We need a new lead model for our school construction kits: a small wheeled robot with a claw that pupils build, program and take apart again. It should find a ball, drive to it, notice that it has it, close the claw and take it somewhere else. The ball is 75 mm across, weighs 100 g and gives off infrared at about 20 mW/sr. It may keep rolling on the floor. I'd like the robot to see it from 1 m, and to catch it when it lies up to 50 mm to one side. We supply a large school-supplies group that renews with us every year. They go through the returns and the number of different pieces each time, so use the same thing twice where you can. Plan for 100,000 robots a year.

It runs indoors on hard floors, at 0.5 m/s or better, turns on the spot and measures its travel in steps of 1 mm or finer. Keep it within 370 x 180 x 280 mm, loose leads not counted, and under 1 kg. It runs at 9 V from ordinary household cells. Pupils build it and change the cells by hand, without tools. Programs come in over USB, and two sensor inputs stay free. One key must stop all the motors. Children will hold a driven wheel still, and it has to survive that.

Everything must fit the kits that schools already own: 8 mm grid, beams 7.8 mm thick, 4.9 mm holes with 6.2 x 0.8 mm counterbores, cross axles 4.7 mm over arms 1.85 mm thick, and six-way modular plugs with an offset latch, good for 1.5 A. We have moulding, machining, press work, a toolroom and an assembly line in house, and steady suppliers for castings, springs, extrusions, rubber, fasteners, motors and electronics.

---

**What the ball and the pupils ask for**

The ball only has to roll along, so the claw needs to cage it, not carry it. Lifting 1 N about 170 mm ahead of the wheels would need an 850 g robot to have its centre of mass 20 mm behind the axle just to keep its tail down. I leave lifting out.

The drive load is small. At the 1 kg limit, 2 m/s² takes 2.2 N with the ball, or 0.045 N·m at each of two 81.6 mm wheels. The hard cases are a wheel held by hand and a claw that presses on something solid.

**Two driven wheels and a trailing caster**

Four driven wheels would also turn on the spot, but they scrub. With wheels 60 mm ahead of and behind the centre, 1 kg and a grip of 0.8, the drag is 470 N·mm. On a track of 124 mm that costs 0.155 N·m per side, nearly all that my motors can give steadily. Two wheels and a caster turn almost freely. The caster swivels 136 mm behind the axle and trails by 8 mm.

At 170 rpm, 81.6 mm tyres give π × 81.6 × 170 / 60 = 726 mm/s. With 360 counts a turn, one count is 0.71 mm.

**Guides, a bumper and fingers from above**

Fingers that close sideways need two shafts turning opposite ways, so gears or a second motor. Fingers that swing down share one shaft, and one servo carries both arms on its two output discs. Each arm has a finger at both ends, so it balances about its shaft and the motor holds no dead weight.

Two fixed guide beams, 144 mm apart between their tip holes, steer the ball inward. It stops on a sprung plunger with about 12 mm free to each guide. Pushing a rolling ball gives almost no force, so the plunger must sense the bump. It makes contact after 0.6 mm at about 0.33 N, some 0.15 mJ, and a 0.1 kg ball met at 0.1 m/s brings 0.5 mJ.

The claw's shaft lies 112 mm ahead of the wheels and 96.8 mm above the floor. When the arms have swung 47° down from their rest at 23° above level, a centred ball has about 1.8 mm to each finger and can roll forward about 3.5 mm before they stop it. Further down, a stalled claw could press with up to 0.25 / 0.0577 = 4.3 N at the bridges' limit, and lever the wheels up.

**One servo, used three times**

Each servo has a brushed 9 V motor of 8,200 rpm lying crosswise, so that every shaft is parallel and spur gears will do. A worm would need fewer gears, but it can't be turned back by a pupil's hand. The stages 10:30:40, 9:27, 10:20 and 10:13:20 give 48:1. The output has 0.17 N·m steadily and 0.5 N·m at stall.

At stall the last mesh carries 0.5 / 0.009 = 56 N. Over 4.1 mm of common width at module 0.9, with a form factor of 0.36, the roots bear about 42 MPa. Acetal yields at about 65 MPa and runs well on steel, but fatigue and the 1.1 mm rim at the output gear's hook slots are still to be worked out. The gears between motor pinion and output turn on hardened needle rollers seated in ABS. The output discs run in the shells' own bores. An encoder wheel with 12 windows runs off the motor pinion.

At the fingertips, 0.17 / 0.0577 = 2.9 N holds a ball that needs 0.5 N at 5 m/s².

**Beams, pins and axles**

Beams are ABS, injection moulded. Nylon grows by about half a percent with moisture, 0.025 mm on a 4.9 mm hole, and the pins are only 0.02 mm tight. Pins and connectors are acetal, because their slotted legs must spring every time a pupil builds. Their 5.2 mm lips click into the far counterbore, and have sloped flanks so that they pull out again.

The wheel axles are acetal too. With the whole robot on one wheel, 8.3 N acts 14 mm outside the middle of the last beam hole: 116 N·mm on a section modulus of 7.5 mm³, or 16 MPa. Tyres are compression-moulded rubber, stretched 2% onto ABS rims.

**Controller and power**

Six AA cells lie side by side under the main board and give 9 V. The case is 71.8 mm wide, so it fits between two posts with 0.2 mm on each side, and has pin holes on the grid. Three motor sockets face forward beside the USB socket, and four sensor sockets face the rear.

The motor draws 2 A stalled. The plugs bear 1.5 A, but even that would leave a held wheel's axle twisted, so each bridge is limited to 1 A. Torque follows current, so about 0.25 N·m is left at a stalled output; I still size the gears, but not the wheel axles, for the full 0.5 N·m. Each servo also has a 0.75 A resettable fuse. That may carry 1 A without tripping, so the controller switches off a motor that stands still at the limit for 1 s. The dark key clears a latch that cuts the bridges' supply until a program is started again.

**Seeing the ball**

Five infrared detectors, 60° apart, have places on a mast where the chassis doesn't shade them, but aren't in the model yet. A baffle gives each its own sector. Whether they see the ball at 1 m is still to be tested. Finder and bumper share the same case base and top.

**What moulding at this volume asks**

At 100,000 robots a year nearly every piece made in house is moulded. Beams part on their middle plane and taper both ways. Pockets between the holes keep the walls even. Servo shells form bosses and bearing seats in one shot. Only the cell contacts are stamped, from phosphor bronze, and the bumper's spring is coiled.

**Order of building, leads and service**

Servos, controller and sensors arrive closed. The pupil builds each side of the chassis on its servo, joins both to the bumper and ties them with cross beams. Caster, posts and controller follow. The front sockets and the claw's socket face each other across only 16.7 mm, so those leads are plugged in before the claw is pinned down. Mast, wheels and the remaining plugs come last. Two wheel leads pass under the controller to loops at the rear.

**Check against the brief**

- Size: met, 331 x 162 x 252 mm of 370 x 180 x 280 mm. The lead loops reach some 95 mm behind the tail.
- Mass: met by estimate, 850 g of 1 kg; to be weighed.
- Speed, turning and travel steps: met, at 0.73 m/s free speed and 0.71 mm. At 0.5 m/s each wheel still has 0.5 × (1 − 0.5 / 0.73) = 0.16 N·m, and needs 0.045.
- Catching 50 mm off line and taking the ball along: the guides are wide enough, with tip holes 72 mm out; the rest is to be tested. A ball more than about 2.6 mm off centre meets one finger early, and has to be nudged across. The guides leave it 12 mm, so their inner ends have to close in.
- Seeing at 1 m: to be worked out from 20 mW/m², and to be tested. The two rearmost detectors look out right at the edge of their window, so part of their view is shaded; the cap has to reach further back.
- 9 V, USB, two free inputs, kit grid and plugs: met, with 6 × 1.5 V, a type B socket, inputs 3 and 4 and the brief's own sizes.
- Using the same thing twice: met, with one servo in three places and one sensor case in two.
- Building by hand: no tools are needed, but the push that pins and axles take, up to about 20 N a joint by estimate, is to be tested.
- Cells by hand: not shown yet. The controller must first come off its pins. It is held from both sides, so one wheel, and the post and claw rail on its side, have to be pulled off before it. Whether the leads have enough slack to stay plugged in meanwhile is to be tested. That is slow and stays open: the cell bay has to open with the controller in place.
- Stop key: provided for in the circuit; to be tested. There is no brake.
- Held wheel: to be tested. The plugs carry 1 A of 1.5 A, but the gears aren't shown to hold. The axle would see about 500 × 1.85 / 15.9 = 58 MPa in shear at full stall torque, about where acetal breaks, and 44 MPa at the 1.5 A that the plugs bear. Acetal yields in shear at about 0.58 × 65 = 38 MPa, so the axle would stay twisted. The bridges' limit of 1 A leaves 0.25 N·m and 250 × 1.85 / 15.9 = 29 MPa. Whether the axles stay untwisted, even when a wheel is seized at full speed and has to stop the rotor too, and a held motor is off before it overheats, is to be tested. The rotor's blow has to be worked out first; past 38 MPa the axles need a stronger material.
- The claw has no hard stop. The program ends its travel, and a faulty program can lift the front wheels. The claw's frame needs a stop before release.

design.py (build123d, millimetres) builds the pieces and their assembly, and ends with product, the parts list, where each made piece names the folder of its shop programs. Its other words: bodies: what moves as one, the first standing still; joins: how the copies of a body hold; joints: a tree, each at 0 in the pose drawn; stops: copies that meet at the end of a range; couples: gears, screws, belts and cables; followers: pushed along until they touch; rolls: how it runs on the floor; springs: their two ends; cables: drawn only; order: each copy with the way it comes from, and how far; show: about six seconds of the product at work; along: threaded on before the wire is fixed; yearly: how many are made in a year; spec: the ratings, loads, sizes and flows of such a product; drives: what moves each axis; tools: tool points with their payload. Part 1 of 3:

FILE: design.py
"""Two-wheel construction-kit robot with a front claw. x: its left, y: its rear, z: up; the wheel axle lies at y = 0."""

import math
from functools import cache

from build123d import *


DRAFT, BEAM_DRAFT, CORE_DRAFT, LEAD_IN = 0.6, 1.2, 1, 0.3

# Beams, pins and axles of the 8 mm grid
PITCH = 8
BEAM_W, BEAM_T = 7.4, 7.8
HOLE_D, SINK_D, SINK_H, SINK_SLOPE = 4.9, 6.2, 0.8, 15
POCKET_L, POCKET_W, POCKET_H, EYE_D = 2.8, 5, 2.9, 7
BEND = 53.13  # of the 3-4-5 triangle
PIN_D, PIN_BORE, PIN_END = 4.92, 3.1, 7.85  # 0.02 tight in a hole
COLLAR_D, COLLAR_H = 5.7, 0.8
LIP_D, LIP_H, LIP_RAMP, LIP_LAND, TIP_D = 5.2, 0.75, 0.25, 0.1, 4.7  # both flanks of a lip slope 30 degrees: a pin goes in and comes out at 4 to 20 N
SLIT_W, SLIT_ROOT = 1.2, 1.8
LONG_WINDOW, LONG_SLIT_ROOT = (1.4, 13.6), 10.6  # a long pin's ridge springs on a window; its tip has a short slit across that
AXLE_D, AXLE_ARM, AXLE_SHORT = 4.7, 1.85, 0.2
CROSS_GRIP, CROSS_FLARE = 5.8, 2
CROSS_TIP_PLAY, CROSS_ARM_PLAY, CROSS_RIB_W = 0.1, 0.04, 0.6  # a cross hole is free on its axle, whose flanks carry the torque
HUB_FIT, BUSH_FIT = 0.02, 0.05  # two low ribs pinch one pair of arms by so much, more in the short hubs of bushes and caster wheels. Either slides at about 20 N
BUSH_D, BUSH_L, BUSH_WAIST, BUSH_GROOVE = 7.4, 3.9, 6.4, 1.5

# Wheels
TYRE_D, TYRE_W, TYRE_WALL = 81.6, 15, 2.2
TREAD_H, TREAD_BLOCKS, TYRE_GRIP = 1.3, 24, 1.3  # the beads are stretched 2% onto the rim
RIM_D, RIM_W, RIM_BED_D, RIM_FLANGE = 61.6, 13.6, 59, 1.3
RIM_MOUTH_D, RIM_WAIST_D = 55.6, 53.6
RIM_HUB_D, RIM_HUB_L = 9.4, 12
SPOKES, SPOKE_T, SPOKE_WEB_W, SPOKE_WEB_T, SPOKE_STEP = 6, 2.2, 5.4, 1.4, 19
TRACK, AXLE_OUT = 124, 1.1
AXLE_Z = TYRE_D / 2
CASTER_D, CASTER_W, CASTER_WEB, CASTER_ROW = 26.4, 3.8, 1.6, 17

# Servo: X from the output to the tail, Y toward the drum, Z toward the gear side
SHELL_WALL = 1.4
NECK_R, NECK_Z, NECK_END = 11.9, 7.8, 45.4
BULGE_AT, BULGE_R, BODY_Z, BODY_END, BODY_SLOPE = (46, 6.6), 10.6, 11.9, 83.5, 138
BODY_LOW = BULGE_AT[1] - BULGE_R
DRUM_AT, DRUM_R, DRUM_Z = (64, 16), 17.8, 19.5
FLANK_END, FLANK_LOW, FLANK_TOP, FLANK_Z = 95, 5, 15.4, 10
NECK_LUG = [(8, 16), (16, 16), (24, 16)]
DRUM_LUG = [(56, -8), (64, -8), (72, -8)]
SHELL_SCREWS = [(12.4, 9.2), (12.4, -9.2), (44.3, -9.1), (44.6, 17.1), (73.4, -1.2)]
SHELL_SCREW, SHELL_SEAT, SHELL_WELL_D = (1.6, 6), 1.5, 3.2
SHELL_PEGS, SHELL_PEG_D, SHELL_PEG_L = [(19.8, 9.4), (55.5, -1.2)], 1.7, 3.2  # they line the shells up before the spindles meet their seats
HUB_BORE_D, JOURNAL_D, JOURNAL_Z = 21.9, 21.5, 4.95
HUB_D, HUB_FACE, HUB_SQUARE, HUB_CORNER, HUB_BOSS_D, HUB_TURN = 23.6, 10.2, 7.4, 1.5, 9.4, 45
HUB_HOOK_X, HUB_HOOK_W, HUB_BARB = (5.35, 6.35), 3, 0.5
HOOD_FROM, HOOD_TOP, HOOD_Z, HOOD_RIBS, HOOD_RIB_STEP = 141, 30.3, 10, 9, 9.6
PORT_BOX = (81.6, 96, 9.6, 25.6)  # X from, X to, Y from, Y to
PORT_Z, REAR_BLOCK_X = 7.6, 80
PLATE_Z, PLATE_T = 3.6, 1.6
MOTOR_D, MOTOR_L, MOTOR_SHAFT, MOTOR_FLAT, MOTOR_BOSS = 30, 19, 2, 1.5, 6
MOTOR_PCD, MOTOR_TURN, MOTOR_SCREW = 21, 97, (2, 4)  # the screws have a dry nylon locking patch: liquid thread lock cracks ABS
MOTOR_TAGS, CARRIER_CORED = [(9, -4), (6, -8)], (79.8, 26.9)
RATED_TORQUE, STALL_TORQUE, FREE_RPM = 0.17, 0.5, 170  # at the output, N m
STALL_CURRENT, BRIDGE_LIMIT = 2, 1  # A; the limit keeps a held wheel's axle below its yield point
ENCODER_WINDOWS, ENCODER_TRACK = 12, (3.3, 5)
ENCODER_BOARD_X, ENCODER_BOARD_Y, ENCODER_BOARD_TOP, ENCODER_BOARD_T = (58.5, 78), 7.4, 17.9, 1
MOTOR_PADS, WIRE_PADS = [(73, -10.8), (70.8, -10.8)], [(75 - 2 * n, -15.9) for n in range(6)]
FORK_X, FORK_L, FORK_Z, FORK_GAP = (74.4, 77), 8.6, (5.4, 11), (6.8, 8.8)

# Gearing 10:30:40, 9:27, 10:20, 10:13:20 = 48:1. Each toothing: module, teeth, shift, Z from, Z to
# At the stall torque the roots of the last stages bear about 40 MPa, the fourth wheel's 30; at the rated torque a third of that
# Teeth, spindles and journals run in a grease that is safe for ABS and acetal; the encoder's windows stay dry
PRESSURE_ANGLE, ADDENDUM, DEDENDUM, ROOT_FILLET, THINNING = 25, 1, 1.25, 0.3, 0.08
TIP_MOST = 1.15  # modules above the pitch circle; leaves the pinions a tip land of about 0.3 module
PINION, PINION_FIT = (0.4, 10, 0.25, 5.8, 9.4), 0.01  # a light push fit: the shaft's flat carries the torque
ENCODER = (0.4, 32, -0.25, 7.2, 8.4)
FIRST_IDLER = (0.4, 30, -0.25, 6.8, 9.2)
SECOND_WHEEL, SECOND_PINION = (0.4, 40, 0.25, 6.6, 9), (0.6, 9, 0.25, -5.6, -1.6)
THIRD_WHEEL, THIRD_PINION = (0.6, 27, -0.25, -5.5, -3.3), (0.8, 10, 0.25, -2.3, 5.5)
FOURTH_WHEEL, FOURTH_PINION = (0.8, 20, -0.25, 1.3, 5.5), (0.9, 10, 0.25, -3.1, 1.3)
LAST_IDLER = (0.9, 13, 0.15, -3.6, 1.1)
OUTPUT = (0.9, 20, -0.15, -3, 3)
THIN_SPINDLE, NECK_SPINDLE, LONG_SPINDLE = (1.5, 9.8), (2, 13.8), (2, 17.8)  # needle rollers to DIN 5402-3, which are never longer than their size
SPINDLE_PLAY, SEAT_PLAY, END_PLAY, SEAT_BOSS_D = 0.1, 0.03, 0.2, 3.8
SEAT_FLOOR_Z = (NECK_SPINDLE[1] + END_PLAY) / 2
THRUST_Z, THIN_THRUST_Z, LONG_THRUST_Z = 4.9, (6.2, 11.8), (-5.7, 9.3)
TIP_ROOM = 0.35  # the screws' bosses are relieved where teeth pass them

# Six-way modular socket (6P6C, offset latch), its plug, and the USB type B socket
JACK_W, JACK_H, JACK_L = 12.2, 13, 13
JACK_PINS, JACK_PIN_HOLE = [((n - 2.5) * 1.27, 8.5 + 2.5 * (n % 2)) for n in range(6)], 0.8  # from the middle of the mouth
JACK_PEGS, JACK_PEG_HOLE, TAIL_L = [(-3.8, 5.5), (3.8, 5.5)], 2.4, 2.6  # two locking pegs take the plug's push
JACK_BARB, JACK_BARB_Y, JACK_BARB_Z = 0.5, (5, 8), (1.1, 3.1)  # of the servos' snap-in sockets
PLUG_W, PLUG_H, PLUG_IN, PLUG_OUT, PLUG_Z, LATCH_X = 9.65, 6.6, 10.5, 2.5, 4.9, 1.8
USB_W, USB_H, USB_L = 12, 10.8, 16
USB_PINS, USB_PIN_HOLE = [(1.25, 15), (-1.25, 15), (-1.25, 13), (1.25, 13)], 0.92  # VBUS, D-, D+, ground
USB_LEGS, USB_LEG_HOLE = [(-6.02, 10.29), (6.02, 10.29)], 2.33  # of the shell
CORE_D, CORE_STEP, WIRE_D = 2.4, 2.1, 0.7
TAPE_W, TAPE_T, FLAG_L = 12, 0.2, 12.5

# Controller: origin in its middle, on the line of the upper pin holes
CASE_HALF, CASE_END, CASE_TOP, CASE_WALL, SHOULDER_R = 35.7, 47.7, 3.8, 1.6, 7.5
CASE_SEAM, SKIRT_HALF, SKIRT_LOW, BROW_FROM, BROW_DROP = -10, 20, -20, -38.5, 1.1
CASE_HOLES = [(32, 0), (24, 0), (16, 0), (16, -8), (16, -16)]  # Y, Z; mirrored to all four corners
CASE_FACE, CASE_LUG_IN = 35.9, 28.95
SOUND_SLOTS, SOUND_STEP, SOUND_W = 4, 4.5, 1
TUB_LOW, TUB_R, TUB_WALL = -17, 6, 1.5
BAY_HALF_X, BAY_HALF_Y, BAY_ROOF, BAY_LOW, LID_T = 31, 45.6, -21.7, -37, 1.6
LATCH_Z, LATCH_W, LATCH_BARB = -28, 10, 0.55
LATCH_LIP = [(1.15, 0.8), (3.2, 2.9), (2.5, 3.6), (0.15, 1.3)]  # flares out from the wall, above the barb: a nail draws it out and down in one move
RESET_Y, RESET_W, RESET_LOW = -38, 1.8, -12.6  # pin hole to the reset key, in the left seam
CAP_L, CAP_HALF, CAP_TOP, CAP_FACE, USB_STEP = 7.6, 35.3, 2.6, 2, -15
MOTOR_PORTS, SENSOR_PORTS, USB_X = (24.3, 9, -6.3), (22.95, 7.65, -7.65, -22.95), -23
FRONT_TABS, REAR_TABS, TAB_W, TAB_PEG_Y = (16.65, -13.7), (15.3, -15.3), 4, 45.9  # the caps' tabs lie between the sockets' pins and pegs
PORT_FACE, PORT_PLAY = CASE_END + CAP_L, 0.15
USB_FACE = PORT_FACE - 0.7
WINDOW_Y, WINDOW_W, WINDOW_L, WINDOW_RIM = -22, 40.6, 26, 1.5
KEY_Y, KEY_W, BACK_KEY_Y, BACK_KEY_L, ARROW_X, KEY_TOP, KEY_BASE = 8.5, 9.8, 20.5, 6.4, 13.5, 4.8, 11.4
ARROW_RIM = 0.8  # a shallow dish round each arrow key
KEY_LEG, KEY_GAP, KEY_SWITCH_H = 0.7, 0.3, 1.5
MAIN_Z, MAIN_T, MAIN_HALF_X, MAIN_HALF_Y, MAIN_NOTCH = -14.2, 1.6, 31.5, 53, (28, 16, 10)
DISPLAY_Z, DISPLAY_T, DISPLAY_HALF, DISPLAY_Y = -2.8, 1.2, 22.5, (-37, 27)
CASE_SCREWS, CASE_SCREW = [(x, y) for x in (-13.5, 13.5) for y in (-39.7, 39.7)], (2.2, 9.5)
DISPLAY_SCREWS, DISPLAY_SCREW = [(x, y) for x in (-19, 19) for y in (-2.5, 22)], (1.6, 5)
HEADER_AT, HEADER_PINS, HEADER_PITCH, HEADER_H = (10, 8), 12, 2, 2.5
SPEAKER_AT, SPEAKER_D, SPEAKER_H, SPEAKER_PADS = (-9, 10), 20, 4, [(-12, 24), (-9, 24)]
CELLS, CELL_D, CELL_L, CELL_STEP, CELL_Z = 6, 14.3, 50.3, 14.5, -29.2  # IEC LR6 (AA)
STRIP_T, STRIP_R, LEAF_W, LEAF_X, SPINE_X = 0.3, 0.6, 5, 28.5, (25.5, 28.2)
LEAF = [(90, 11.2), (80, 0.4), (78, 6.4), (100, 2.8)]  # bends and straights; the tail meets the leaf's back, and stops it before it takes a set
LEAF_FREE = -6  # with the third bend opened so far, free leaves stand 48.3 apart
CONTACT_PEG_D, CONTACT_HOLE_D, CONTACT_STAR = 1.4, 1.2, (2, 0.3)  # push-on holes: four barbs bite into each peg
BRIDGE_SHAPE, END_SHAPE = ((-CELL_STEP / 2, CELL_STEP / 2), (-2.2, 2.2)), ((0,), (-5, 5))  # Y of the leaves and of the pegs
LEAD_HOLE, LEAD_D = (17.5, 29), 1.2  # 0.35 mm2
CELL_SOCKET_AT, CELL_SOCKET, CELL_PLUG, CELL_PLUG_IN, CELL_PITCH = (-17, -23.4), (8, 7.5, 2), (5.4, 7, 1.6), 5, 2  # its mouth, under the main board
LEAD_LOOPS = ([(-13, -27), (0, -21), (7, -8), (1, 3), (-10, 0), (-15.5, -9)], [(-13, 27), (-3, 24), (0, 16), (-8, 11), (-17, 5), (-18.5, -9)])  # slack, to plug in beside the case

# Sensors: origin in the middle hole of the lug, Y to the rear
SENSOR_HALF, SENSOR_AXIS, SENSOR_R, SENSOR_WALL = 11.2, 16, 4.2, 1.5
SENSOR_REAR, SENSOR_BAND, SENSOR_SPLIT, SENSOR_BROW, FINDER_FRONT, NOSE_FRONT = 12, 8.4, -17, -26, -33, -32
PORT_RECESS = (16, 17, 2.2)  # room for a finger at the plug's latch
SLEEVE_END, SLEEVE_IN, SLEEVE_PEG_Y = -13.4, (1.6, 2.6), -15.2
CLIP_Y, CLIP_W, CLIP_X, CLIP_Z, CLIP_BARB = -2, 4, 9.45, 9, 0.6
SENSOR_POSTS = [(x, y) for x in (-8.3, 8.3) for y in (-7, 3)]
SENSOR_BOARD_Z, SENSOR_BOARD_T, SENSOR_BOARD_HALF = 8.2, 1.2, 6.2
STOP_X, STOP_Y = 4.5, (-6.5, -4.95)  # two walls behind the socket take the plug's push, and stand in notches of the board
TOUCH_BOARD_FRONT, SENSOR_JACK_Y = -11.5, 8.1
EYES, EYE_STEP, EYE_R, EYES_Y = 5, 60, 4.9, -23.2
EYE_DECK, EYE_DECK_HALF = 6.8, 7.4  # the board's six-sided nose: to its flats, and half its width
BAFFLE_R, BAFFLE_H, BAFFLE_T, BAFFLE_PEGS, BAFFLE_PEG_D = 7.2, 3, 1.1, (0, 4.2), 1.7
BAFFLE_POST_H = 14.9  # ends just under the cap, which keeps the pegs in the board
BAFFLE_RIB_T = 2.2  # a rib from one rear vane to the other carries the second peg
PLUNGER_D, PLUNGER_TIP, PLUNGER_FIN_R, PLUNGER_TRAVEL = 9, -37, 7.6, 3
PLUNGER_FLANGE, PLUNGER_STEM, PLUNGER_SKIRT, SPRING_SEAT, SPRING_WALL = (15.6, 1.5), (3.6, -12.1), (6, 8.8), -13.2, 2
SPRING_D, SPRING_WIRE, SPRING_FREE, SPRING_COILS = 5.5, 0.35, 12.5, 13  # 0.09 N at rest, 0.3 N pressed home
SPRING_RAMP = (1.45, 13.2, 10.8)  # how far it sets back, from Z, to Z: the closing top pushes the free spring onto its seat
SPRING_L = SPRING_SEAT - SENSOR_BROW - PLUNGER_FLANGE[1]
SWITCH_Y, SWITCH_BUTTON, SWITCH_TRAVEL = (-8.9, -5.1), 3, 3  # 0.2 clear of the plunger; makes after 0.4, at 0.2 N

# Claw: its arms' angle above level, and its range from there, positive downward
CLAW_ANGLE = 23
CLAW_RANGE = [-25, 47]  # the controller stops the fingers just short of a 75 mm ball, so they cage it and don't lever the wheels up

LOW, HIGH = (Align.CENTER, Align.CENTER, Align.MIN), (Align.CENTER, Align.CENTER, Align.MAX)


# ---------------------------------------------------------------- shared features
def polar(r, angle, about=(0, 0)):
    return about[0] + r * math.cos(math.radians(angle)), about[1] + r * math.sin(math.radians(angle))


def disc(d, *centres):
    with BuildSketch() as s:
        with Locations(*(centres or [(0, 0)])):
            Circle(d / 2)
    return s.sketch


def rect(x0, x1, y0, y1, r=0):
    with BuildSketch() as s:
        with Locations(((x0 + x1) / 2, (y0 + y1) / 2)):
            Rectangle(abs(x1 - x0), abs(y1 - y0))
        if r:
            fillet(s.vertices(), r)
    return s.sketch


def outline(*corners):
    """A polygon; a third number rounds that corner."""
    points = [c[:2] for c in corners]
    turn = sum(a[0] * b[1] - a[1] * b[0] for a, b in zip(points, points[1:] + points[:1]))
    with BuildSketch() as s:
        Polygon(*(points if turn > 0 else points[::-1]), align=None)
        for x, y, *r in corners:
            if r:
                fillet(s.vertices().sort_by_distance((x, y, 0))[0], r[0])
    return s.sketch


def drafted(sketch, base, top, angle=DRAFT):
    """The sketch extruded along Z, full size at base and narrowing toward top."""
    solids = []
    for face in sketch.faces():
        with BuildPart() as p:
            extrude(Pos(0, 0, base) * face, abs(top - base), dir=(0, 0, top - base))
            if angle:
                draft([f for f in p.faces() if abs(f.normal_at().Z) < 0.01], Plane((0, 0, base), z_dir=(0, 0, top - base)), angle)
        solids += p.part.solids()
    return Part(solids)


def parted(sketch, low, high, parting=0, angle=DRAFT):
    """The sketch extruded both ways from a parting plane, with draft."""
    with BuildPart() as p:
        add(drafted(sketch, parting, high, angle))
        add(drafted(sketch, parting, low, angle))
    return p.part


def along_y(sketch, y0, y1):
    """A sketch in (X, Z), extruded along Y."""
    with BuildPart() as p:
        extrude(Plane.XZ.offset(-y0) * sketch, abs(y1 - y0), dir=(0, y1 - y0, 0))
    return p.part


def along_x(sketch, x0, x1):
    """A sketch in (Y, Z), extruded along X."""
    with BuildPart() as p:
        extrude(Plane.YZ.offset(x0) * sketch, abs(x1 - x0), dir=(x1 - x0, 0, 0))
    return p.part


def turned(*profile):
    """An (r, z) profile revolved about Z."""
    with BuildPart() as p:
        revolve(Plane.XZ * outline(*profile), Axis.Z)
    return p.part


def both_ends(half):
    return [*half, *[(r, -z, *rest) for r, z, *rest in half[::-1] if z]]


@cache
def pin_hole(flare=0):
    """A pin hole through one beam thickness, counterbored at both ends; with flare it opens toward +Z for a long core."""
    face, floor = BEAM_T / 2, BEAM_T / 2 - SINK_H
    sink = SINK_D / 2 - SINK_H * math.tan(math.radians(SINK_SLOPE))
    mouth = [(0, face + 0.5), (SINK_D / 2, face + 0.5), (SINK_D / 2, face), (sink, floor)]
    if flare:
        return turned(*mouth, (HOLE_D / 2 + flare, floor), (HOLE_D / 2 - 0.01, -floor - 0.3), (0, -floor - 0.3))
    return turned(*both_ends([*mouth, (HOLE_D / 2, floor)]))


def cross(d, arm):
    with BuildSketch() as s:
        Rectangle(d + 1, arm)
        Rectangle(arm, d + 1)
        Circle(d / 2, mode=Mode.INTERSECT)
    return s.sketch


def axle_seat(fit=None):
    """The section of a cross hole; with a fit, it has a rib at each end of one slot."""
    with BuildSketch() as s:
        add(cross(AXLE_D + CROSS_TIP_PLAY, AXLE_ARM + CROSS_ARM_PLAY))
        if fit:
            Rectangle(2 * AXLE_D, CROSS_RIB_W, mode=Mode.SUBTRACT)
            add(cross(AXLE_D - fit, AXLE_ARM))
    return s.sketch


@cache
def cross_hole(low=-BEAM_T / 2, high=BEAM_T / 2, flare=CROSS_FLARE):
    """An axle hole that grips about z = 0 and opens toward both ends as a lead-in."""
    grip = CROSS_GRIP / 2
    with BuildPart() as p:
        add(drafted(axle_seat(HUB_FIT), -grip, grip, 0))
        add(drafted(axle_seat(), grip, high + 0.1, -flare))
        add(drafted(axle_seat(), -grip, low - 0.1, -flare))
    return p.part


def short_cross_hole(fit, length):
    """An axle hole through a thin hub, countersunk at both ends."""
    r, end = AXLE_D / 2 - 0.1, length / 2
    with BuildPart() as p:
        extrude(axle_seat(fit), length, both=True)
        for flip in (0, 180):
            add(Rot(flip, 0, 0) * turned((0, end - LEAD_IN), (r, end - LEAD_IN), (r + 2 * LEAD_IN, end + LEAD_IN), (0, end + LEAD_IN)))
    return p.part


def seat(d, mouth, floor, angle=0):
    """A blind hole with a lead-in at its mouth, and that much draft."""
    r, way = d / 2, math.copysign(1, floor - mouth)
    taper = (abs(floor - mouth) - LEAD_IN) * math.tan(math.radians(angle))
    return turned((0, mouth - 0.1 * way), (r + LEAD_IN + 0.1, mouth - 0.1 * way), (r, mouth + LEAD_IN * way), (r - taper, floor), (0, floor))


@cache
def pocket():
    """The waisted pocket between two holes, sunk from the +Z face of a beam."""
    with BuildSketch() as s:
        Rectangle(POCKET_L, POCKET_W)
        add(disc(EYE_D, (-PITCH / 2, 0), (PITCH / 2, 0)), mode=Mode.SUBTRACT)
    return drafted(s.sketch, BEAM_T / 2 + 0.1, BEAM_T / 2 - POCKET_H, 1.6)


def hole_row(holes, crosses=(), flare=0):
    """The holes of a beam through those centres, and the pockets between them."""
    cuts = [Pos(*h) * (cross_hole() if n in crosses else pin_hole(flare)) for n, h in enumerate(holes)]
    for n, (a, b) in enumerate(zip(holes, holes[1:])):
        turn = math.degrees(math.atan2(b[1] - a[1], b[0] - a[0]))
        for side in (0,) if flare else (0, 180):
            cuts.append(Pos((a[0] + b[0]) / 2, (a[1] + b[1]) / 2) * Rot(0, 0, turn) * Rot(side, 0, 0) * pocket())
        if n + 1 in crosses:
            cuts[n + 1] = Pos(*b) * Rot(0, 0, turn) * cross_hole()
        if n in crosses:
            cuts[n] = Pos(*a) * Rot(0, 0, turn) * cross_hole()
    return cuts


def slot(a, b, width=BEAM_W):
    with BuildSketch() as s:
        SlotCenterPoint(((a[0] + b[0]) / 2, (a[1] + b[1]) / 2), b, width)
    return s.sketch


# ---------------------------------------------------------------- kit pieces
def beam_holes(long, short=1, angle=90):
    """Hole centres: from the end of the first leg (along X) to the corner at the origin, then out along the second."""
    return [(n * PITCH, 0) for n in range(long - 1, -1, -1)] + [polar(n * PITCH, angle) for n in range(1, short)]


def beam(long, short=1, angle=90, crosses=()):
    holes = beam_holes(long, short, angle)
    with BuildSketch() as s:
        add(slot((0, 0), holes[0]))
        if short > 1:
            add(slot((0, 0), holes[-1]))
    with BuildPart() as p:
        add(parted(s.sketch, -BEAM_T / 2, BEAM_T / 2, angle=BEAM_DRAFT))
        add(hole_row(holes, crosses), mode=Mode.SUBTRACT)
    return p.part


BEAMS = {**{f"Beam {n}": (n, 1, 90) for n in (2, 3, 5, 7, 9, 11, 13, 15)},
         "Angle beam 3x5": (5, 3, 90), "Angle beam 2x4": (4, 2, 90), "Finger beam": (4, 4, 180 - BEND), "Guide beam": (6, 4, 180 - BEND)}


def make_beam_2():
    return beam(*BEAMS["Beam 2"])


def make_beam_3():
    return beam(*BEAMS["Beam 3"])


def make_beam_5():
    return beam(*BEAMS["Beam 5"])


def make_beam_7():
    return beam(*BEAMS["Beam 7"])


def make_beam_9():
    return beam(*BEAMS["Beam 9"])


def make_beam_11():
    return beam(*BEAMS["Beam 11"])


def make_beam_13():
    return beam(*BEAMS["Beam 13"])


def make_beam_15():
    return beam(*BEAMS["Beam 15"])


def make_angle_beam_3x5():
    return beam(*BEAMS["Angle beam 3x5"])


def make_angle_beam_2x4():
    return beam(*BEAMS["Angle beam 2x4"], crosses=(0,))


def make_finger_beam():
    return beam(*BEAMS["Finger beam"], crosses=(0, 6))


def make_guide_beam():
    return beam(*BEAMS["Guide beam"], crosses=(0, 8))


def pin_length(cells):
    return PIN_END + (cells - 1) * PITCH


def pin_tip_bore(cells):
    return PIN_BORE + 0.18 * cells


def pin_slit(low, high):
    """Runs through along Y."""
    with BuildPart() as p:
        with BuildSketch(Plane.XZ), Locations((0, (low + high) / 2)):
            SlotOverall(high - low, SLIT_W, rotation=90)
        extrude(amount=PIN_D / 2 + 0.2, both=True)
    return p.part


def long_tip_slit():
    return Rot(0, 0, 90) * pin_slit(LONG_SLIT_ROOT, 2 * pin_length(2))


@cache
def pin_end(cells=1):
    """Half a collar and a slotted shank along +Z. Its legs spring, and their lips click into the far counterbore of each beam; a pull cams them out again."""
    end, r, long = pin_length(cells), PIN_D / 2, cells > 1
    ramp = lambda tip: [(r, tip - LIP_H), (LIP_D / 2, tip - LIP_H + LIP_RAMP)]
    ridge = [*ramp(PIN_END), (LIP_D / 2, PITCH + 0.2), (r, PITCH + LIP_H)] if long else []
    with BuildPart() as lips:  # they stand out only where the legs give way
        for n in range(cells):
            with BuildSketch(Plane.XY.offset(1.5 * PITCH * n)):
                SlotOverall(LIP_D + 0.04, PIN_D + 0.04, rotation=90 * n)
            extrude(amount=1.5 * PITCH)
    with BuildPart() as p:
        add(turned((PIN_BORE / 2, 0), (r, 0), *ridge, *ramp(end), (LIP_D / 2, end - LIP_H + LIP_RAMP + LIP_LAND),
                   (TIP_D / 2, end), (pin_tip_bore(cells) / 2, end)))
        add(lips.part, mode=Mode.INTERSECT)
        add(turned((r - 0.2, 0), (COLLAR_D / 2, 0), (COLLAR_D / 2, COLLAR_H), (r - 0.2, COLLAR_H)))
        add([pin_slit(*LONG_WINDOW), long_tip_slit()] if long else pin_slit(SLIT_ROOT, 2 * end), mode=Mode.SUBTRACT)
    return p.part


def make_pin(cells=1):
    with BuildPart() as p:
        add(pin_end(cells))
        add(Rot(180, 0, 0) * pin_end())
        flat = rect(LIP_D / 2, COLLAR_D, -COLLAR_D, COLLAR_D)  # on the collar: it keeps the gate's scar clear of the counterbore
        add(drafted(flat, -COLLAR_H - 0.1, COLLAR_H + 0.1, 0), mode=Mode.SUBTRACT)
    return p.part


def make_long_pin():
    return make_pin(2)


def make_connector():
    """Three holes long. Two pins each way along Z at its ends, a hole along Z between them, and holes along Y through its ends."""
    ends = (-PITCH, 0), (PITCH, 0)
    with BuildPart() as p:
        add(Rot(90, 0, 0) * parted(slot(*ends, BEAM_T - 0.2), -BEAM_W / 2, BEAM_W / 2))
        with Locations(*ends):
            Cylinder(EYE_D / 2, BEAM_T)
        for flip in (0, 180):
            with Locations(*[Rot(flip, 0, 0) * Pos(x, 0, PITCH / 2) for x, _ in ends]):
                add(pin_end())
                Cylinder(COLLAR_D / 2, 0.5, align=HIGH)
        add([pin_hole(), *[Pos(*e) * Rot(90, 0, 0) * pin_hole() for e in ends]], mode=Mode.SUBTRACT)
    return p.part


def axle(cells):
    length = cells * PITCH - AXLE_SHORT
    with BuildPart() as p:
        extrude(cross(AXLE_D, AXLE_ARM), length / 2, both=True)
        add(turned(*both_ends([(0, length / 2), (AXLE_D / 2 - 0.6, length / 2), (AXLE_D / 2 + 0.2, length / 2 - 0.8)])), mode=Mode.INTERSECT)
    return p.part


def make_axle_3():
    return axle(3)


def make_axle_5():
    return axle(5)


def make_axle_10():
    return axle(10)


def make_half_bush():
    with BuildPart() as p:
        add(turned(*both_ends([(0, BUSH_L / 2), (BUSH_D / 2, BUSH_L / 2, 0.25), (BUSH_D / 2, BUSH_GROOVE / 2), (BUSH_WAIST / 2, BUSH_GROOVE / 4)])))
        add(short_cross_hole(BUSH_FIT, BUSH_L), mode=Mode.SUBTRACT)
    return p.part


def make_cross_block():
    """An axle hole along Z, and a pin hole along Y one pitch behind it."""
    with BuildSketch() as plan:
        Circle(BEAM_W / 2)
        add(rect(0, 2 * PITCH, -BEAM_W / 2, BEAM_W / 2))
    with BuildPart() as p:
        add(parted(plan.sketch, -BEAM_T / 2, BEAM_T / 2))
        add(along_y(slot((-PITCH, 0), (PITCH, 0), BEAM_T - 0.1), -PITCH, PITCH), mode=Mode.INTERSECT)
        add([cross_hole(), Pos(PITCH, 0) * Rot(90, 0, 0) * pin_hole()], mode=Mode.SUBTRACT)
    return p.part


def make_caster_wheel():
    r, w, web = CASTER_D / 2, CASTER_W / 2, CASTER_WEB / 2
    with BuildPart() as p:
        add(turned(*both_ends([(0, w), (3.7, w), (3.9, web), (r - 2, web), (r - 1.8, w), (r, w, 1.2)])))
        add(short_cross_hole(BUSH_FIT, CASTER_W), mode=Mode.SUBTRACT)
        with PolarLocations(7.5, 6):
            Cylinder(2, CASTER_W, mode=Mode.SUBTRACT)
    return p.part


def make_rim():
    w, lip, bed, hub = RIM_W / 2, RIM_W / 2 - RIM_FLANGE, RIM_BED_D / 2, RIM_HUB_D / 2
    with BuildPart() as spoke:
        add(parted(rect(hub - 1, bed - 1, -SPOKE_T / 2, SPOKE_T / 2), -w, w))
        add(parted(outline(*both_ends([(SPOKE_STEP, 1.9), (bed - 5, 1.9), (bed - 1, 3)])), -w, w))
        add(along_y(outline(*both_ends([(0, w - 1), (bed, w - 3.4)])), -5, 5), mode=Mode.INTERSECT)
        add([drafted(rect(bed - 8.5, bed - 3.4, -0.7, 0.7), side * w, side * SPOKE_WEB_T / 2, CORE_DRAFT) for side in (-1, 1)], mode=Mode.SUBTRACT)
        add(parted(rect(hub - 1, bed - 1, -SPOKE_WEB_W / 2, SPOKE_WEB_W / 2), -SPOKE_WEB_T / 2, SPOKE_WEB_T / 2))
    with BuildPart() as p:
        add(turned(*both_ends([(RIM_WAIST_D / 2, 0), (RIM_MOUTH_D / 2, w, 0.5), (RIM_D / 2, w, 0.5), (RIM_D / 2, lip), (bed, lip)])))
        add(parted(disc(RIM_HUB_D), -RIM_HUB_L / 2, RIM_HUB_L / 2))
        with PolarLocations(0, SPOKES):
            add(spoke.part)
        add(cross_hole(-RIM_HUB_L / 2, RIM_HUB_L / 2, CORE_DRAFT), mode=Mode.SUBTRACT)
    return p.part


def make_tyre():
    r, w, bed, bead = TYRE_D / 2, TYRE_W / 2, (RIM_BED_D - TYRE_GRIP) / 2, RIM_W / 2 - RIM_FLANGE
    crown, flange, step = r - TREAD_H, RIM_D / 2, 360 / TREAD_BLOCKS
    outside = [(crown, 0), (crown - 0.3, 3.8), (crown - 2.2, w - 0.7), (flange + 3.2, w), (flange, w - 0.7), (flange, bead), (bed, bead)]
    inside = [(bed, bead - TYRE_WALL), (flange + 0.8, bead - TYRE_WALL), (flange + 3.2, w - TYRE_WALL),
              (crown - 3.4, w - 2.6), (crown - TYRE_WALL - 0.2, 3), (crown - TYRE_WALL, 0)]
    half = outside + inside
    with BuildPart() as crown_block:
        section = outline((crown - 1, -1.4), (r, -1.2), (r, 1.2), (r - 0.4, 3.7), (crown - 1, 3.9))
        revolve(Plane.XZ.rotated((0, 0, -0.21 * step)) * section, Axis.Z, 0.42 * step)
    with BuildPart() as shoulder_block:
        section = outline((crown - 1.2, 3.2), (r - 0.35, 3.4), (r - 1.7, w - 0.6), (crown - 3.2, w - 0.1), (crown - 3.2, w - 1.2))
        revolve(Plane.XZ.rotated((0, 0, -0.36 * step)) * section, Axis.Z, 0.72 * step)
    with BuildPart() as p:
        add(turned(*half, *[(x, -z) for x, z in half[-2:0:-1]]))
        add([Rot(0, 0, n * step + turn) * Rot(flip, 0, 0) * block.part
             for n in range(TREAD_BLOCKS) for flip, turn in ((0, 0), (180, step / 2)) for block in (crown_block, shoulder_block)])
    return p.part


# ---------------------------------------------------------------- servo
def centre_distance(a, b):
    return a[0] * ((a[1] + b[1]) / 2 + a[2] + b[2])


def heading(a, b):
    return math.degrees(math.atan2(b[1] - a[1], b[0] - a[0]))


def between(a, from_a, b, from_b):
    """The place at these distances from a and b, to the right of the line from a to b."""
    d = math.dist(a, b)
    return polar(from_a, heading(a, b) - math.degrees(math.acos((from_a ** 2 + d ** 2 - from_b ** 2) / (2 * from_a * d))), a)


LAST_AT = (centre_distance(OUTPUT, LAST_IDLER), 0)
FOURTH_AT = (LAST_AT[0] + centre_distance(LAST_IDLER, FOURTH_PINION), 0)
THIRD_AT = between(FOURTH_AT, centre_distance(FOURTH_WHEEL, THIRD_PINION), BULGE_AT, centre_distance(THIRD_WHEEL, SECOND_PINION))
FIRST_AT = between(DRUM_AT, centre_distance(PINION, FIRST_IDLER), BULGE_AT, centre_distance(FIRST_IDLER, SECOND_WHEEL))
ENCODER_AT = polar(centre_distance(PINION, ENCODER), 0, DRUM_AT)
MOTOR_SCREWS = [polar(MOTOR_PCD / 2, MOTOR_TURN + a, DRUM_AT) for a in (0, 180)]
# From the output back to the encoder: piece, its place, the toothing of the piece before it, its own toothing in that mesh
TRAIN = [("Last idler", LAST_AT, OUTPUT, LAST_IDLER), ("Fourth gear", FOURTH_AT, LAST_IDLER, FOURTH_PINION), ("Third gear", THIRD_AT, FOURTH_WHEEL, THIRD_PINION),
         ("Second gear", BULGE_AT, THIRD_WHEEL, SECOND_PINION), ("First idler", FIRST_AT, SECOND_WHEEL, FIRST_IDLER),
         ("Motor pinion", DRUM_AT, FIRST_IDLER, PINION), ("Encoder wheel", ENCODER_AT, PINION, ENCODER)]


def tip_radius(module, teeth, shift):
    return module * (teeth / 2 + min(ADDENDUM + shift, TIP_MOST))


def toothing(module, teeth, shift, z0, z1):
    """Involute spur teeth with rounded roots, the first one on +X."""
    pressure, pitch_r = math.radians(PRESSURE_ANGLE), module * teeth / 2
    base, root, tip = pitch_r * math.cos(pressure), pitch_r - module * (DEDENDUM - shift), tip_radius(module, teeth, shift)
    involute = lambda a: math.tan(a) - a
    half = lambda r: math.degrees((math.pi / 2 + 2 * shift * math.tan(pressure) - THINNING) / teeth + involute(pressure) - involute(math.acos(min(base / r, 1))))
    blend = ROOT_FILLET * module
    foot = base if base > root + blend + 0.05 else root + blend
    radii, toe = (foot, (foot + tip) / 2, tip), math.degrees(blend / root)
    with BuildLine() as tooth:
        for side in (-1, 1):
            ThreePointArc(*[polar(r, side * half(r)) for r in radii])
            if foot == base:
                Line(polar(root + blend, side * half(foot)), polar(foot, side * half(foot)))
            ThreePointArc(*[polar(root + up * blend, side * (half(foot) + out * toe)) for up, out in ((1, 0), (0.3, 0.3), (0, 1))])
        Line(polar(tip, -half(tip)), polar(tip, half(tip)))
        Line(polar(root, half(foot) + toe), polar(root, 360 / teeth - half(foot) - toe))
    with BuildSketch() as s:
        make_face([edge.rotate(Axis.Z, 360 * n / teeth) for n in range(teeth) for edge in tooth.edges()])
    return drafted(s.sketch, z0, z1, 0)


def gear_bore(spindle, low, high):
    """The running bore, with a lead-in at both ends."""
    r = (spindle[0] + SPINDLE_PLAY) / 2
    mouth = r + LEAD_IN + 0.1
    return turned((0, low - 0.1), (mouth, low - 0.1), (r, low + LEAD_IN), (r, high - LEAD_IN), (mouth, high + 0.1), (0, high + 0.1))


def gear(toothings, spindle, low, high, hub_d=3.9, recess=None):
    """Toothings on a hub that runs on a steel spindle between two thrust faces; recess: (outer diameter, Z of the face, Z of the floor)."""
    parting = max(toothings[0][3], low + 0.2)
    with BuildPart() as p:
        add([toothing(*t) for t in toothings])
        if recess:
            add(drafted(disc(recess[0]), *recess[1:], 3), mode=Mode.SUBTRACT)
        add(parted(disc(hub_d), low + 0.1, high - 0.1, parting))
        add(gear_bore(spindle, low + 0.1, high - 0.1), mode=Mode.SUBTRACT)
    return p.part


def shaft_flat(fit=0):
    with BuildSketch() as s:
        Circle((MOTOR_SHAFT - fit) / 2)
        add(rect(MOTOR_FLAT - (MOTOR_SHAFT + fit) / 2, 2, -2, 2), mode=Mode.SUBTRACT)
    return s.sketch


def make_motor_pinion():
    with BuildPart() as p:
        add(toothing(*PINION))
        add(drafted(shaft_flat(PINION_FIT), 0, PINION[4] + 1, 0), mode=Mode.SUBTRACT)
    return p.part


def make_first_idler():
    return gear([FIRST_IDLER], THIN_SPINDLE, *THIN_THRUST_Z, 3.4, (8.2, FIRST_IDLER[4], FIRST_IDLER[4] - 1))


def make_encoder_wheel():
    inner, outer = ENCODER_TRACK
    half = 90 / ENCODER_WINDOWS
    with BuildPart() as p:
        add(gear([ENCODER], THIN_SPINDLE, *THIN_THRUST_Z, 3.4))
        with PolarLocations(0, ENCODER_WINDOWS):
            add(drafted(outline(polar(inner, -half), polar(outer, -half), polar(outer, half), polar(inner, half)), 0, 12, 0), mode=Mode.SUBTRACT)
    return p.part


def make_second_gear():
    with BuildPart() as p:
        add(gear([SECOND_WHEEL, SECOND_PINION], LONG_SPINDLE, *LONG_THRUST_Z, recess=(13, SECOND_WHEEL[4], SECOND_WHEEL[4] - 1)))
        add(drafted(disc(7.2), SECOND_WHEEL[3], SECOND_PINION[4]))
        add(gear_bore(LONG_SPINDLE, SECOND_PINION[3], LONG_THRUST_Z[1] - 0.1), mode=Mode.SUBTRACT)
    return p.part


def make_third_gear():
    with BuildPart() as p:
        add(gear([THIRD_WHEEL, THIRD_PINION], NECK_SPINDLE, -THRUST_Z, THRUST_Z, recess=(11.6, THIRD_WHEEL[3], THIRD_WHEEL[3] + 0.8)))
        add(drafted(disc(10.2) - disc(3), THIRD_WHEEL[4], THIRD_PINION[3]))  # a collar joins wheel and pinion
        add(drafted(disc(SEAT_BOSS_D + 0.5), THIRD_PINION[4], THRUST_Z - 0.1, 3), mode=Mode.SUBTRACT)  # the spindle's boss reaches into the pinion
    return p.part


def make_fourth_gear():
    return gear([FOURTH_WHEEL, FOURTH_PINION], NECK_SPINDLE, -THRUST_Z, THRUST_Z, recess=(10.6, FOURTH_WHEEL[4], FOURTH_WHEEL[4] - 2.2))


def make_last_idler():
    return gear([LAST_IDLER], NECK_SPINDLE, -THRUST_Z, THRUST_Z, recess=(7.2, LAST_IDLER[4], LAST_IDLER[4] - 2.4))


def make_output_gear():
    """A square hole for the spigots of both hub discs, and four slots for their hooks."""
    half, (inner, outer), width = HUB_SQUARE / 2 - 0.03, HUB_HOOK_X, HUB_HOOK_W / 2 + 0.2
    with BuildPart() as p:
        add(toothing(*OUTPUT))
        add(drafted(rect(-half, half, -half, half, HUB_CORNER - 0.03), *OUTPUT[3:], 0), mode=Mode.SUBTRACT)
        with PolarLocations(0, 4):
            add(drafted(rect(inner - HUB_BARB - 0.1, outer + 0.05, -width, width), *OUTPUT[3:], 0), mode=Mode.SUBTRACT)
    return p.part


def make_hub_disc():
    """One of the two discs of a servo's output: a square spigot and two hooks for the gear, a journal, a cross hole and four pin holes."""
    holes, half = [polar(PITCH, HUB_TURN + a) for a in range(0, 360, 90)], HUB_SQUARE / 2
    (inner, outer), ledge = HUB_HOOK_X, OUTPUT[3] - 0.1
    hook = [(inner - 0.1, JOURNAL_Z + 0.1), (outer, JOURNAL_Z + 0.1), (outer, ledge), (outer + HUB_BARB, ledge), (outer + HUB_BARB, ledge - 0.3),
            (outer - 0.1, ledge - 1.5), (inner + 0.1, ledge - 1.5)]
    with BuildSketch() as arms:
        add([slot(holes[0], holes[2], EYE_D), slot(holes[1], holes[3], EYE_D)])
    with BuildSketch() as journal:
        Circle(JOURNAL_D / 2)
        with PolarLocations(0, 2):
            add(outline((outer + 0.5, -1.2), (HUB_D / 2, -1.5), (HUB_D / 2, 1.5), (outer + 0.5, 1.2)), mode=Mode.SUBTRACT)
        with PolarLocations(7.4, 2, 90):
            Circle(2.1, mode=Mode.SUBTRACT)
        with PolarLocations(JOURNAL_D / 2, 4, HUB_TURN):
            Rectangle(4, 3.4, mode=Mode.SUBTRACT)
    with BuildPart() as hooks:
        add([along_y(outline(*[(side * x, z) for x, z in hook]), -HUB_HOOK_W, HUB_HOOK_W) for side in (-1, 1)])
        add(drafted(rect(-10, 10, -HUB_HOOK_W / 2, HUB_HOOK_W / 2), JOURNAL_Z + 0.1, ledge - 2, CORE_DRAFT), mode=Mode.INTERSECT)
    with BuildPart() as p:
        add(turned((0, PITCH), (HUB_D / 2, PITCH), (HUB_D / 2 - 0.1, HUB_FACE - 0.9), (HUB_D / 2 - 1.3, HUB_FACE), (0, HUB_FACE)))
        add(drafted(arms.sketch, PITCH + 0.5, BODY_Z))
        add(drafted(journal.sketch, PITCH, JOURNAL_Z))
        add(turned((JOURNAL_D / 2 - 0.5, JOURNAL_Z - 0.1), (HUB_D / 2, JOURNAL_Z - 0.1), (HUB_D / 2, JOURNAL_Z + 1.4)), mode=Mode.SUBTRACT)  # lead-in
        add(drafted(disc(HUB_BOSS_D), JOURNAL_Z, OUTPUT[4]))
        add(drafted(rect(-half, half, -half, half, HUB_CORNER), OUTPUT[4], 0.1, 0))
        chamfer(p.faces().sort_by(Axis.Z)[0].edges(), 0.3)
        add([Pos(*h, PITCH) * pin_hole() for h in holes], mode=Mode.SUBTRACT)
        add(Pos(0, 0, PITCH) * Rot(0, 0, HUB_TURN) * cross_hole(-PITCH, BEAM_T / 2, 1), mode=Mode.SUBTRACT)
        with PolarLocations(3.95, 4, HUB_TURN):
            add(drafted(rect(-0.65, 0.65, -1.1, 1.1), BODY_Z, BODY_Z - POCKET_H, 1), mode=Mode.SUBTRACT)
        add(hooks.part)
    return p.part


def shell_outlines(inset=0):
    """Neck, body, drum and tail flank of a servo shell, each with its height."""
    r, bulge, rear, low, top = NECK_R - inset, BULGE_R - inset, BODY_END - inset, BODY_LOW + inset, FLANK_TOP - inset
    touch = polar(bulge, BODY_SLOPE, BULGE_AT)
    with BuildSketch() as neck:
        Circle(r)
        add(outline((0, r), (0, -r), (NECK_END - 0.4 * inset, -r), (NECK_END + 10 - 1.4 * inset, -1.5), (NECK_END + 10 - 1.4 * inset, r)))
    with BuildSketch() as body:
        add(disc(2 * bulge, BULGE_AT))
        add(outline(touch, (BULGE_AT[0], low), (rear - 3.4, low), (rear, low + 3.4), (rear, top - 0.2), DRUM_AT, polar(19, BODY_SLOPE - 90, touch)))
    flank = rect(REAR_BLOCK_X - 4, FLANK_END - inset, FLANK_LOW + inset, top, 3 - inset)
    return [(neck.sketch, NECK_Z - inset), (body.sketch, BODY_Z - inset), (disc(2 * (DRUM_R - inset), DRUM_AT), DRUM_Z - inset), (flank, FLANK_Z - inset)]


def hood_sector(more=0):
    """Where the carrier's ribbed band shows between the shells."""
    low = FLANK_TOP + 0.2 - more
    return outline((DRUM_AT[0], low), (PORT_BOX[1], low), (PORT_BOX[1], 45), (40, 45), polar(25, HOOD_FROM + 3 * more, DRUM_AT))


def carrier_tail(more=0):
    """The socket housing and the block of the two rear pin holes below it."""
    x0, x1, y0, y1 = PORT_BOX
    with BuildSketch() as s:
        add(rect(x0 - more, x1 + more, y0 - more, y1 + more, 1))
        add(rect(REAR_BLOCK_X - BEAM_T / 2 - more, REAR_BLOCK_X + BEAM_T / 2 + more, -BEAM_W / 2 - more, BEAM_W / 2 + more))
        add(rect(x0 - 0.1 - more, REAR_BLOCK_X + BEAM_T / 2 + more, 0, y0 + 2))
    return s.sketch


def drum_lug_outline():
    first, last = DRUM_LUG[0], DRUM_LUG[-1]
    toe, inner = polar(BEAM_W / 2, -45, last), BODY_LOW + 1.25
    with BuildSketch() as s:
        add(slot(first, last))
        add(outline((first[0] - BEAM_W / 2, first[1]), last, toe, (toe[0] + inner - toe[1], inner), (first[0] - BEAM_W / 2, inner)))
    return s.sketch


def shell_features(boss_d):
    """What both shells share, on the +Z side."""
    with BuildPart() as p:
        for (sketch, height), edge in zip(shell_outlines(), (0.6, 1, 1.2, 1)):
            with BuildPart(mode=Mode.PRIVATE) as block:
                add(drafted(sketch, 0, height))
                fillet(block.faces().sort_by(Axis.Z)[-1].edges(), edge)
            add(block.part)
        add(drafted(drum_lug_outline(), PITCH - BEAM_T / 2, BODY_Z))
        under_lug = outline((BODY_LOW - 0.04, 0), (BODY_LOW - 0.15, PITCH / 2 + 0.3), (BODY_LOW + 1, PITCH / 2 + 0.3), (BODY_LOW + 1, 0))
        add(along_x(under_lug, DRUM_LUG[0][0] - 4.6, REAR_BLOCK_X - 2))
        for sketch, height in shell_outlines(SHELL_WALL):
            add(drafted(sketch, -0.5, height), mode=Mode.SUBTRACT)
        add(drafted(disc(HUB_BORE_D), -0.1, NECK_Z + 0.1), mode=Mode.SUBTRACT)
        add(drafted(hood_sector(0.1), -0.1, HOOD_Z + 0.05), mode=Mode.SUBTRACT)
        add(drafted(carrier_tail(0.15), -0.1, PORT_Z + 0.05), mode=Mode.SUBTRACT)
        add(drafted(rect(REAR_BLOCK_X - BEAM_T / 2 - 0.2, BODY_END + 1, BODY_LOW - 1, 0), -0.1, PITCH - BEAM_T / 2), mode=Mode.SUBTRACT)
        for at in SHELL_SCREWS:
            add(drafted(disc(boss_d, at), (NECK_Z if at[1] < BODY_LOW or at[0] < 20 else BODY_Z) - 1, 0))
        for at, wheel in ((LAST_AT, LAST_IDLER), (THIRD_AT, THIRD_WHEEL)):
            add(drafted(disc(2 * (tip_radius(*wheel[:3]) + TIP_ROOM), at), TIP_ROOM - wheel[3], -0.1, -DRAFT), mode=Mode.SUBTRACT)
        add([drafted(disc(3.6, at), height - 1, 0) for at, height in zip(SHELL_PEGS, (NECK_Z, BODY_Z))])
        add(drafted(disc(SEAT_BOSS_D, LAST_AT, FOURTH_AT, THIRD_AT), NECK_Z - 1, THRUST_Z))
        add([Pos(0, 0, PITCH) * cut for cut in hole_row(DRUM_LUG)], mode=Mode.SUBTRACT)
    return p.part

def make_gear_shell():
    first, last = NECK_LUG[0], NECK_LUG[-1]
    toe, inner = polar(BEAM_W / 2, 135, first), NECK_R - 0.3
    with BuildSketch() as lug:
        add(slot(first, last))
        add(outline((last[0] + BEAM_W / 2, last[1]), first, toe, (toe[0] + inner - toe[1], inner), (last[0] + BEAM_W / 2, inner)))
    with BuildPart() as neck_lug:
        add(parted(lug.sketch, -BEAM_T / 2, BEAM_T / 2))
        add(along_x(outline((0, 0), (NECK_R + 0.05, 0), (NECK_R + 0.12, -5), (0, -5)), -5, 35), mode=Mode.SUBTRACT)
        add(hole_row(NECK_LUG), mode=Mode.SUBTRACT)
    with BuildPart() as p:
        add(shell_features(3.6))
        add(neck_lug.part)
        add(drafted(disc(4, BULGE_AT), BODY_Z - 1, LONG_THRUST_Z[1]))
        add(drafted(disc(3.6, FIRST_AT, ENCODER_AT), DRUM_Z - 1, THIN_THRUST_Z[1]))
        add(drafted(disc(2.8, DRUM_AT), DRUM_Z - 1, PINION[4] + 0.5, CORE_DRAFT))  # keeps the pinion on its shaft
        add(drafted(disc(0.85 * SHELL_SCREW[0], *SHELL_SCREWS), 0, NECK_Z - SHELL_WALL, CORE_DRAFT), mode=Mode.SUBTRACT)
        with Locations(LAST_AT, FOURTH_AT, THIRD_AT):
            add(seat(NECK_SPINDLE[0] + SEAT_PLAY, THRUST_Z, SEAT_FLOOR_Z), mode=Mode.SUBTRACT)
        with Locations(BULGE_AT):
            add(seat(LONG_SPINDLE[0] + SEAT_PLAY, LONG_THRUST_Z[1], LONG_SPINDLE[1] + END_PLAY - SEAT_FLOOR_Z), mode=Mode.SUBTRACT)
        with Locations(FIRST_AT, ENCODER_AT):
            add(seat(THIN_SPINDLE[0] + SEAT_PLAY, THIN_THRUST_Z[1], PLATE_Z + THIN_SPINDLE[1] + END_PLAY), mode=Mode.SUBTRACT)
        with Locations(*SHELL_PEGS):
            r = SHELL_PEG_D / 2
            add(turned((0, 0), (r, 0), (r - 0.03, 0.6 - SHELL_PEG_L), (r - 0.4, -SHELL_PEG_L), (0, -SHELL_PEG_L)))
    return p.part


def make_screw_shell():
    with BuildPart() as p:
        add(shell_features(5.1))
        add(drafted(disc(4, BULGE_AT), BODY_Z - 1, -LONG_THRUST_Z[0]))
        add(drafted(disc(SHELL_WELL_D, *SHELL_SCREWS), SHELL_SEAT, BODY_Z + 0.1, -DRAFT), mode=Mode.SUBTRACT)
        add(drafted(disc(SHELL_SCREW[0] + 0.2, *SHELL_SCREWS), 0, SHELL_SEAT, 0), mode=Mode.SUBTRACT)
        with Locations(LAST_AT, FOURTH_AT, THIRD_AT):
            add(seat(NECK_SPINDLE[0] + SEAT_PLAY, THRUST_Z, SEAT_FLOOR_Z), mode=Mode.SUBTRACT)
        with Locations(BULGE_AT):
            add(seat(LONG_SPINDLE[0] + SEAT_PLAY, -LONG_THRUST_Z[0], SEAT_FLOOR_Z), mode=Mode.SUBTRACT)
        with Locations(*SHELL_PEGS):
            add(seat(SHELL_PEG_D + 0.1, 0, SHELL_PEG_L + 0.5, DRAFT), mode=Mode.SUBTRACT)
        mirror(about=Plane.XY, mode=Mode.REPLACE)
    return p.part


SERVO_JACK = Plane((PORT_BOX[1], (PORT_BOX[2] + PORT_BOX[3] - JACK_H) / 2, 0), (0, 0, -1), (0, 1, 0)).location
CARRIER_PARTING = PLATE_Z + PLATE_T / 2


def servo_socket_room():
    """The seat of the socket, and the window behind it for the wires."""
    x0, x1, y0, y1 = PORT_BOX
    mouth = Plane((x1, (y0 + y1) / 2, 0), (0, 0, -1), (1, 0, 0)).location
    with BuildPart() as p:
        add(mouth * drafted(rect(-JACK_W / 2 - 0.05, JACK_W / 2 + 0.05, -JACK_H / 2 - 0.05, JACK_H / 2 + 0.05), -JACK_L, 1, -DRAFT))
        add(mouth * drafted(rect(-PLATE_Z, 5, -6.2, 1), -JACK_L + 0.1, -JACK_L - 4.5))
    return p.part


def rear_holes():
    hole = turned((0, PITCH / 2), (HOLE_D / 2 + 0.1, PITCH / 2), (HOLE_D / 2, -PITCH / 2), (0, -PITCH / 2))
    return [Pos(REAR_BLOCK_X, 0, z) * Rot(0, 90, 0) * hole for z in (-PITCH / 2, PITCH / 2)]


def barb_windows():
    """Where the socket's barbs catch; the shells' flanks cover them."""
    (ledge, toe), (low, high) = JACK_BARB_Y, JACK_BARB_Z
    return [SERVO_JACK * along_x(rect(ledge - 0.1, toe + 0.2, low - 0.2, high + 0.2), side * JACK_W / 2, side * (PORT_Z + 1)) for side in (-1, 1)]


def make_carrier():
    top, y_board = PLATE_Z + PLATE_T, ENCODER_BOARD_Y - ENCODER_BOARD_T / 2
    with BuildSketch() as hood:
        add(disc(2 * DRUM_R, DRUM_AT))
        add(outline((DRUM_AT[0], 10), (BODY_END, 10), (BODY_END, HOOD_TOP, 3), (DRUM_AT[0], HOOD_TOP)))
        for n in range(HOOD_RIBS):
            with Locations(Pos(*DRUM_AT) * Rot(0, 0, HOOD_FROM - (n + 0.5) * HOOD_RIB_STEP) * Pos(DRUM_R, 0)):
                Rectangle(0.8, 2)
        add(disc(2 * (DRUM_R - SHELL_WALL - 0.35), DRUM_AT), mode=Mode.SUBTRACT)
        add(hood_sector(), mode=Mode.INTERSECT)
    with BuildSketch() as plate:
        add(disc(2 * (DRUM_R - 1), DRUM_AT))
        add(hood_sector(), mode=Mode.INTERSECT)
        add(disc(2 * (DRUM_R - SHELL_WALL - 0.3), DRUM_AT))
        add(rect(DRUM_AT[0], PORT_BOX[0] + 0.2, 1.5, FLANK_TOP - SHELL_WALL - 0.3))
        add([disc(MOTOR_BOSS + 0.1, DRUM_AT), disc(MOTOR_SCREW[0] + 0.3, *MOTOR_SCREWS), disc(4.4, SHELL_SCREWS[-1])], mode=Mode.SUBTRACT)
        add([rect(69.5, 74.5, -3, 5, 1), rect(79.6, PORT_BOX[0] + 0.3, 9.8, 15.4)], mode=Mode.SUBTRACT)  # ways for the motor's and the socket's wires
    with BuildPart() as p:
        add(parted(hood.sketch, -HOOD_Z, HOOD_Z, CARRIER_PARTING))
        add(parted(carrier_tail(), -PORT_Z, PORT_Z, CARRIER_PARTING))
        add(drafted(plate.sketch, PLATE_Z, top, 0))
        add(drafted(disc(3.6, FIRST_AT, ENCODER_AT), top - 0.1, THIN_THRUST_Z[0]))
        for x, way in zip(ENCODER_BOARD_X, (-1, 1)):  # slotted posts for the encoder board
            add(drafted(rect(x - way * 0.9, x + way * 1.2, y_board - 1.55, y_board + 1.55), top - 0.1, top + 3))
        add(drafted(rect(ENCODER_BOARD_X[0] - 0.1, ENCODER_BOARD_X[1] + 0.1, y_board - 0.6, y_board + 0.6), top, top + 4, 0), mode=Mode.SUBTRACT)
        with Locations(FIRST_AT, ENCODER_AT):
            add(seat(THIN_SPINDLE[0] + SEAT_PLAY, THIN_THRUST_Z[0], 0), mode=Mode.SUBTRACT)
        add(drafted(disc(3.4, CARRIER_CORED), HOOD_Z, -HOOD_Z + SHELL_WALL), mode=Mode.SUBTRACT)
        add([servo_socket_room(), *barb_windows()], mode=Mode.SUBTRACT)
        add(rear_holes(), mode=Mode.SUBTRACT)
    return p.part


def make_encoder_board():
    """Stands on the carrier's plate: X as the servo's, Y down toward the plate, the fork on its upper face."""
    with BuildPart() as p:
        extrude(outline(*encoder_board_corners()), ENCODER_BOARD_T)
    return p.part


def encoder_board_corners():
    (x0, x1), foot, screw = ENCODER_BOARD_X, -PLATE_Z - PLATE_T, MOTOR_SCREWS[1][0]
    notch = [(round(screw - 2.4, 1), foot), (round(screw - 1.8, 1), foot - 1.9), (round(screw + 1.8, 1), foot - 1.9), (round(screw + 2.4, 1), foot)]
    return [(x0, foot), *notch, (x1, foot), (x1, -9.8), (x1 - 1.3, -10.6), (x1 - 1.3, -ENCODER_BOARD_TOP), (x0, -ENCODER_BOARD_TOP)]


def make_fork():
    with BuildPart() as p:
        add(along_x(rect(ENCODER_BOARD_Y, ENCODER_BOARD_Y + FORK_L, *FORK_Z), *FORK_X))
        add(along_x(rect(ENCODER_BOARD_Y + 1.6, ENCODER_BOARD_Y + FORK_L + 1, *FORK_GAP), *FORK_X), mode=Mode.SUBTRACT)
    return p.part


def make_motor_can():
    with BuildPart() as p:
        Cylinder(MOTOR_D / 2, MOTOR_L, align=HIGH)
        fillet(p.edges().filter_by(GeomType.CIRCLE), 1)
        Cylinder(MOTOR_BOSS / 2, PLATE_T, align=LOW)
        with Locations((0, 0, -MOTOR_L)):
            Cylinder(MOTOR_BOSS / 2, 1.5, align=HIGH)
            with Locations(*MOTOR_TAGS):
                Box(1.6, 0.4, 2, align=HIGH)
        with PolarLocations(MOTOR_PCD / 2, 2, MOTOR_TURN):
            Cylinder(MOTOR_SCREW[0] / 2, 4, align=HIGH, mode=Mode.SUBTRACT)
        add(turned((0, 2), (MOTOR_SHAFT / 2 + 0.02, 2), (MOTOR_SHAFT / 2 + 0.02, -MOTOR_L), (0, -MOTOR_L)), mode=Mode.SUBTRACT)
    return p.part


def make_motor_shaft():
    shoulder, end = PINION[3] - PLATE_Z, PINION[4] - PLATE_Z + 0.1
    with BuildPart() as p:
        add(drafted(disc(MOTOR_SHAFT), 0.05 - MOTOR_L, shoulder, 0))
        add(drafted(shaft_flat(), shoulder, end, 0))
        chamfer(p.faces().sort_by(Axis.Z)[-1].edges(), 0.1)
    return p.part


# ---------------------------------------------------------------- controller
def case_section(inset=0):
    half, top, lean = CASE_HALF - inset, CASE_TOP - inset, 0.3 * bool(inset)
    return outline((-half - lean, SKIRT_LOW - inset), (half + lean, SKIRT_LOW - inset), (half, top, SHOULDER_R - inset), (-half, top, SHOULDER_R - inset))


def case_body(inset=0):
    """The top shell's outside, or the room in it: round shoulders, and a brow that falls toward the motor ports."""
    top, end = CASE_TOP - inset, CASE_END + inset
    fall = BROW_DROP / (CASE_END + BROW_FROM)
    with BuildPart() as p:
        add(along_y(case_section(inset), -end, end))
        brow = outline((BROW_FROM + 5, top + 5 * fall), (BROW_FROM - 15, top - 15 * fall), (BROW_FROM - 15, top + 5), (BROW_FROM + 5, top + 5))
        add(along_x(brow, -40, 40), mode=Mode.SUBTRACT)
    return p.part
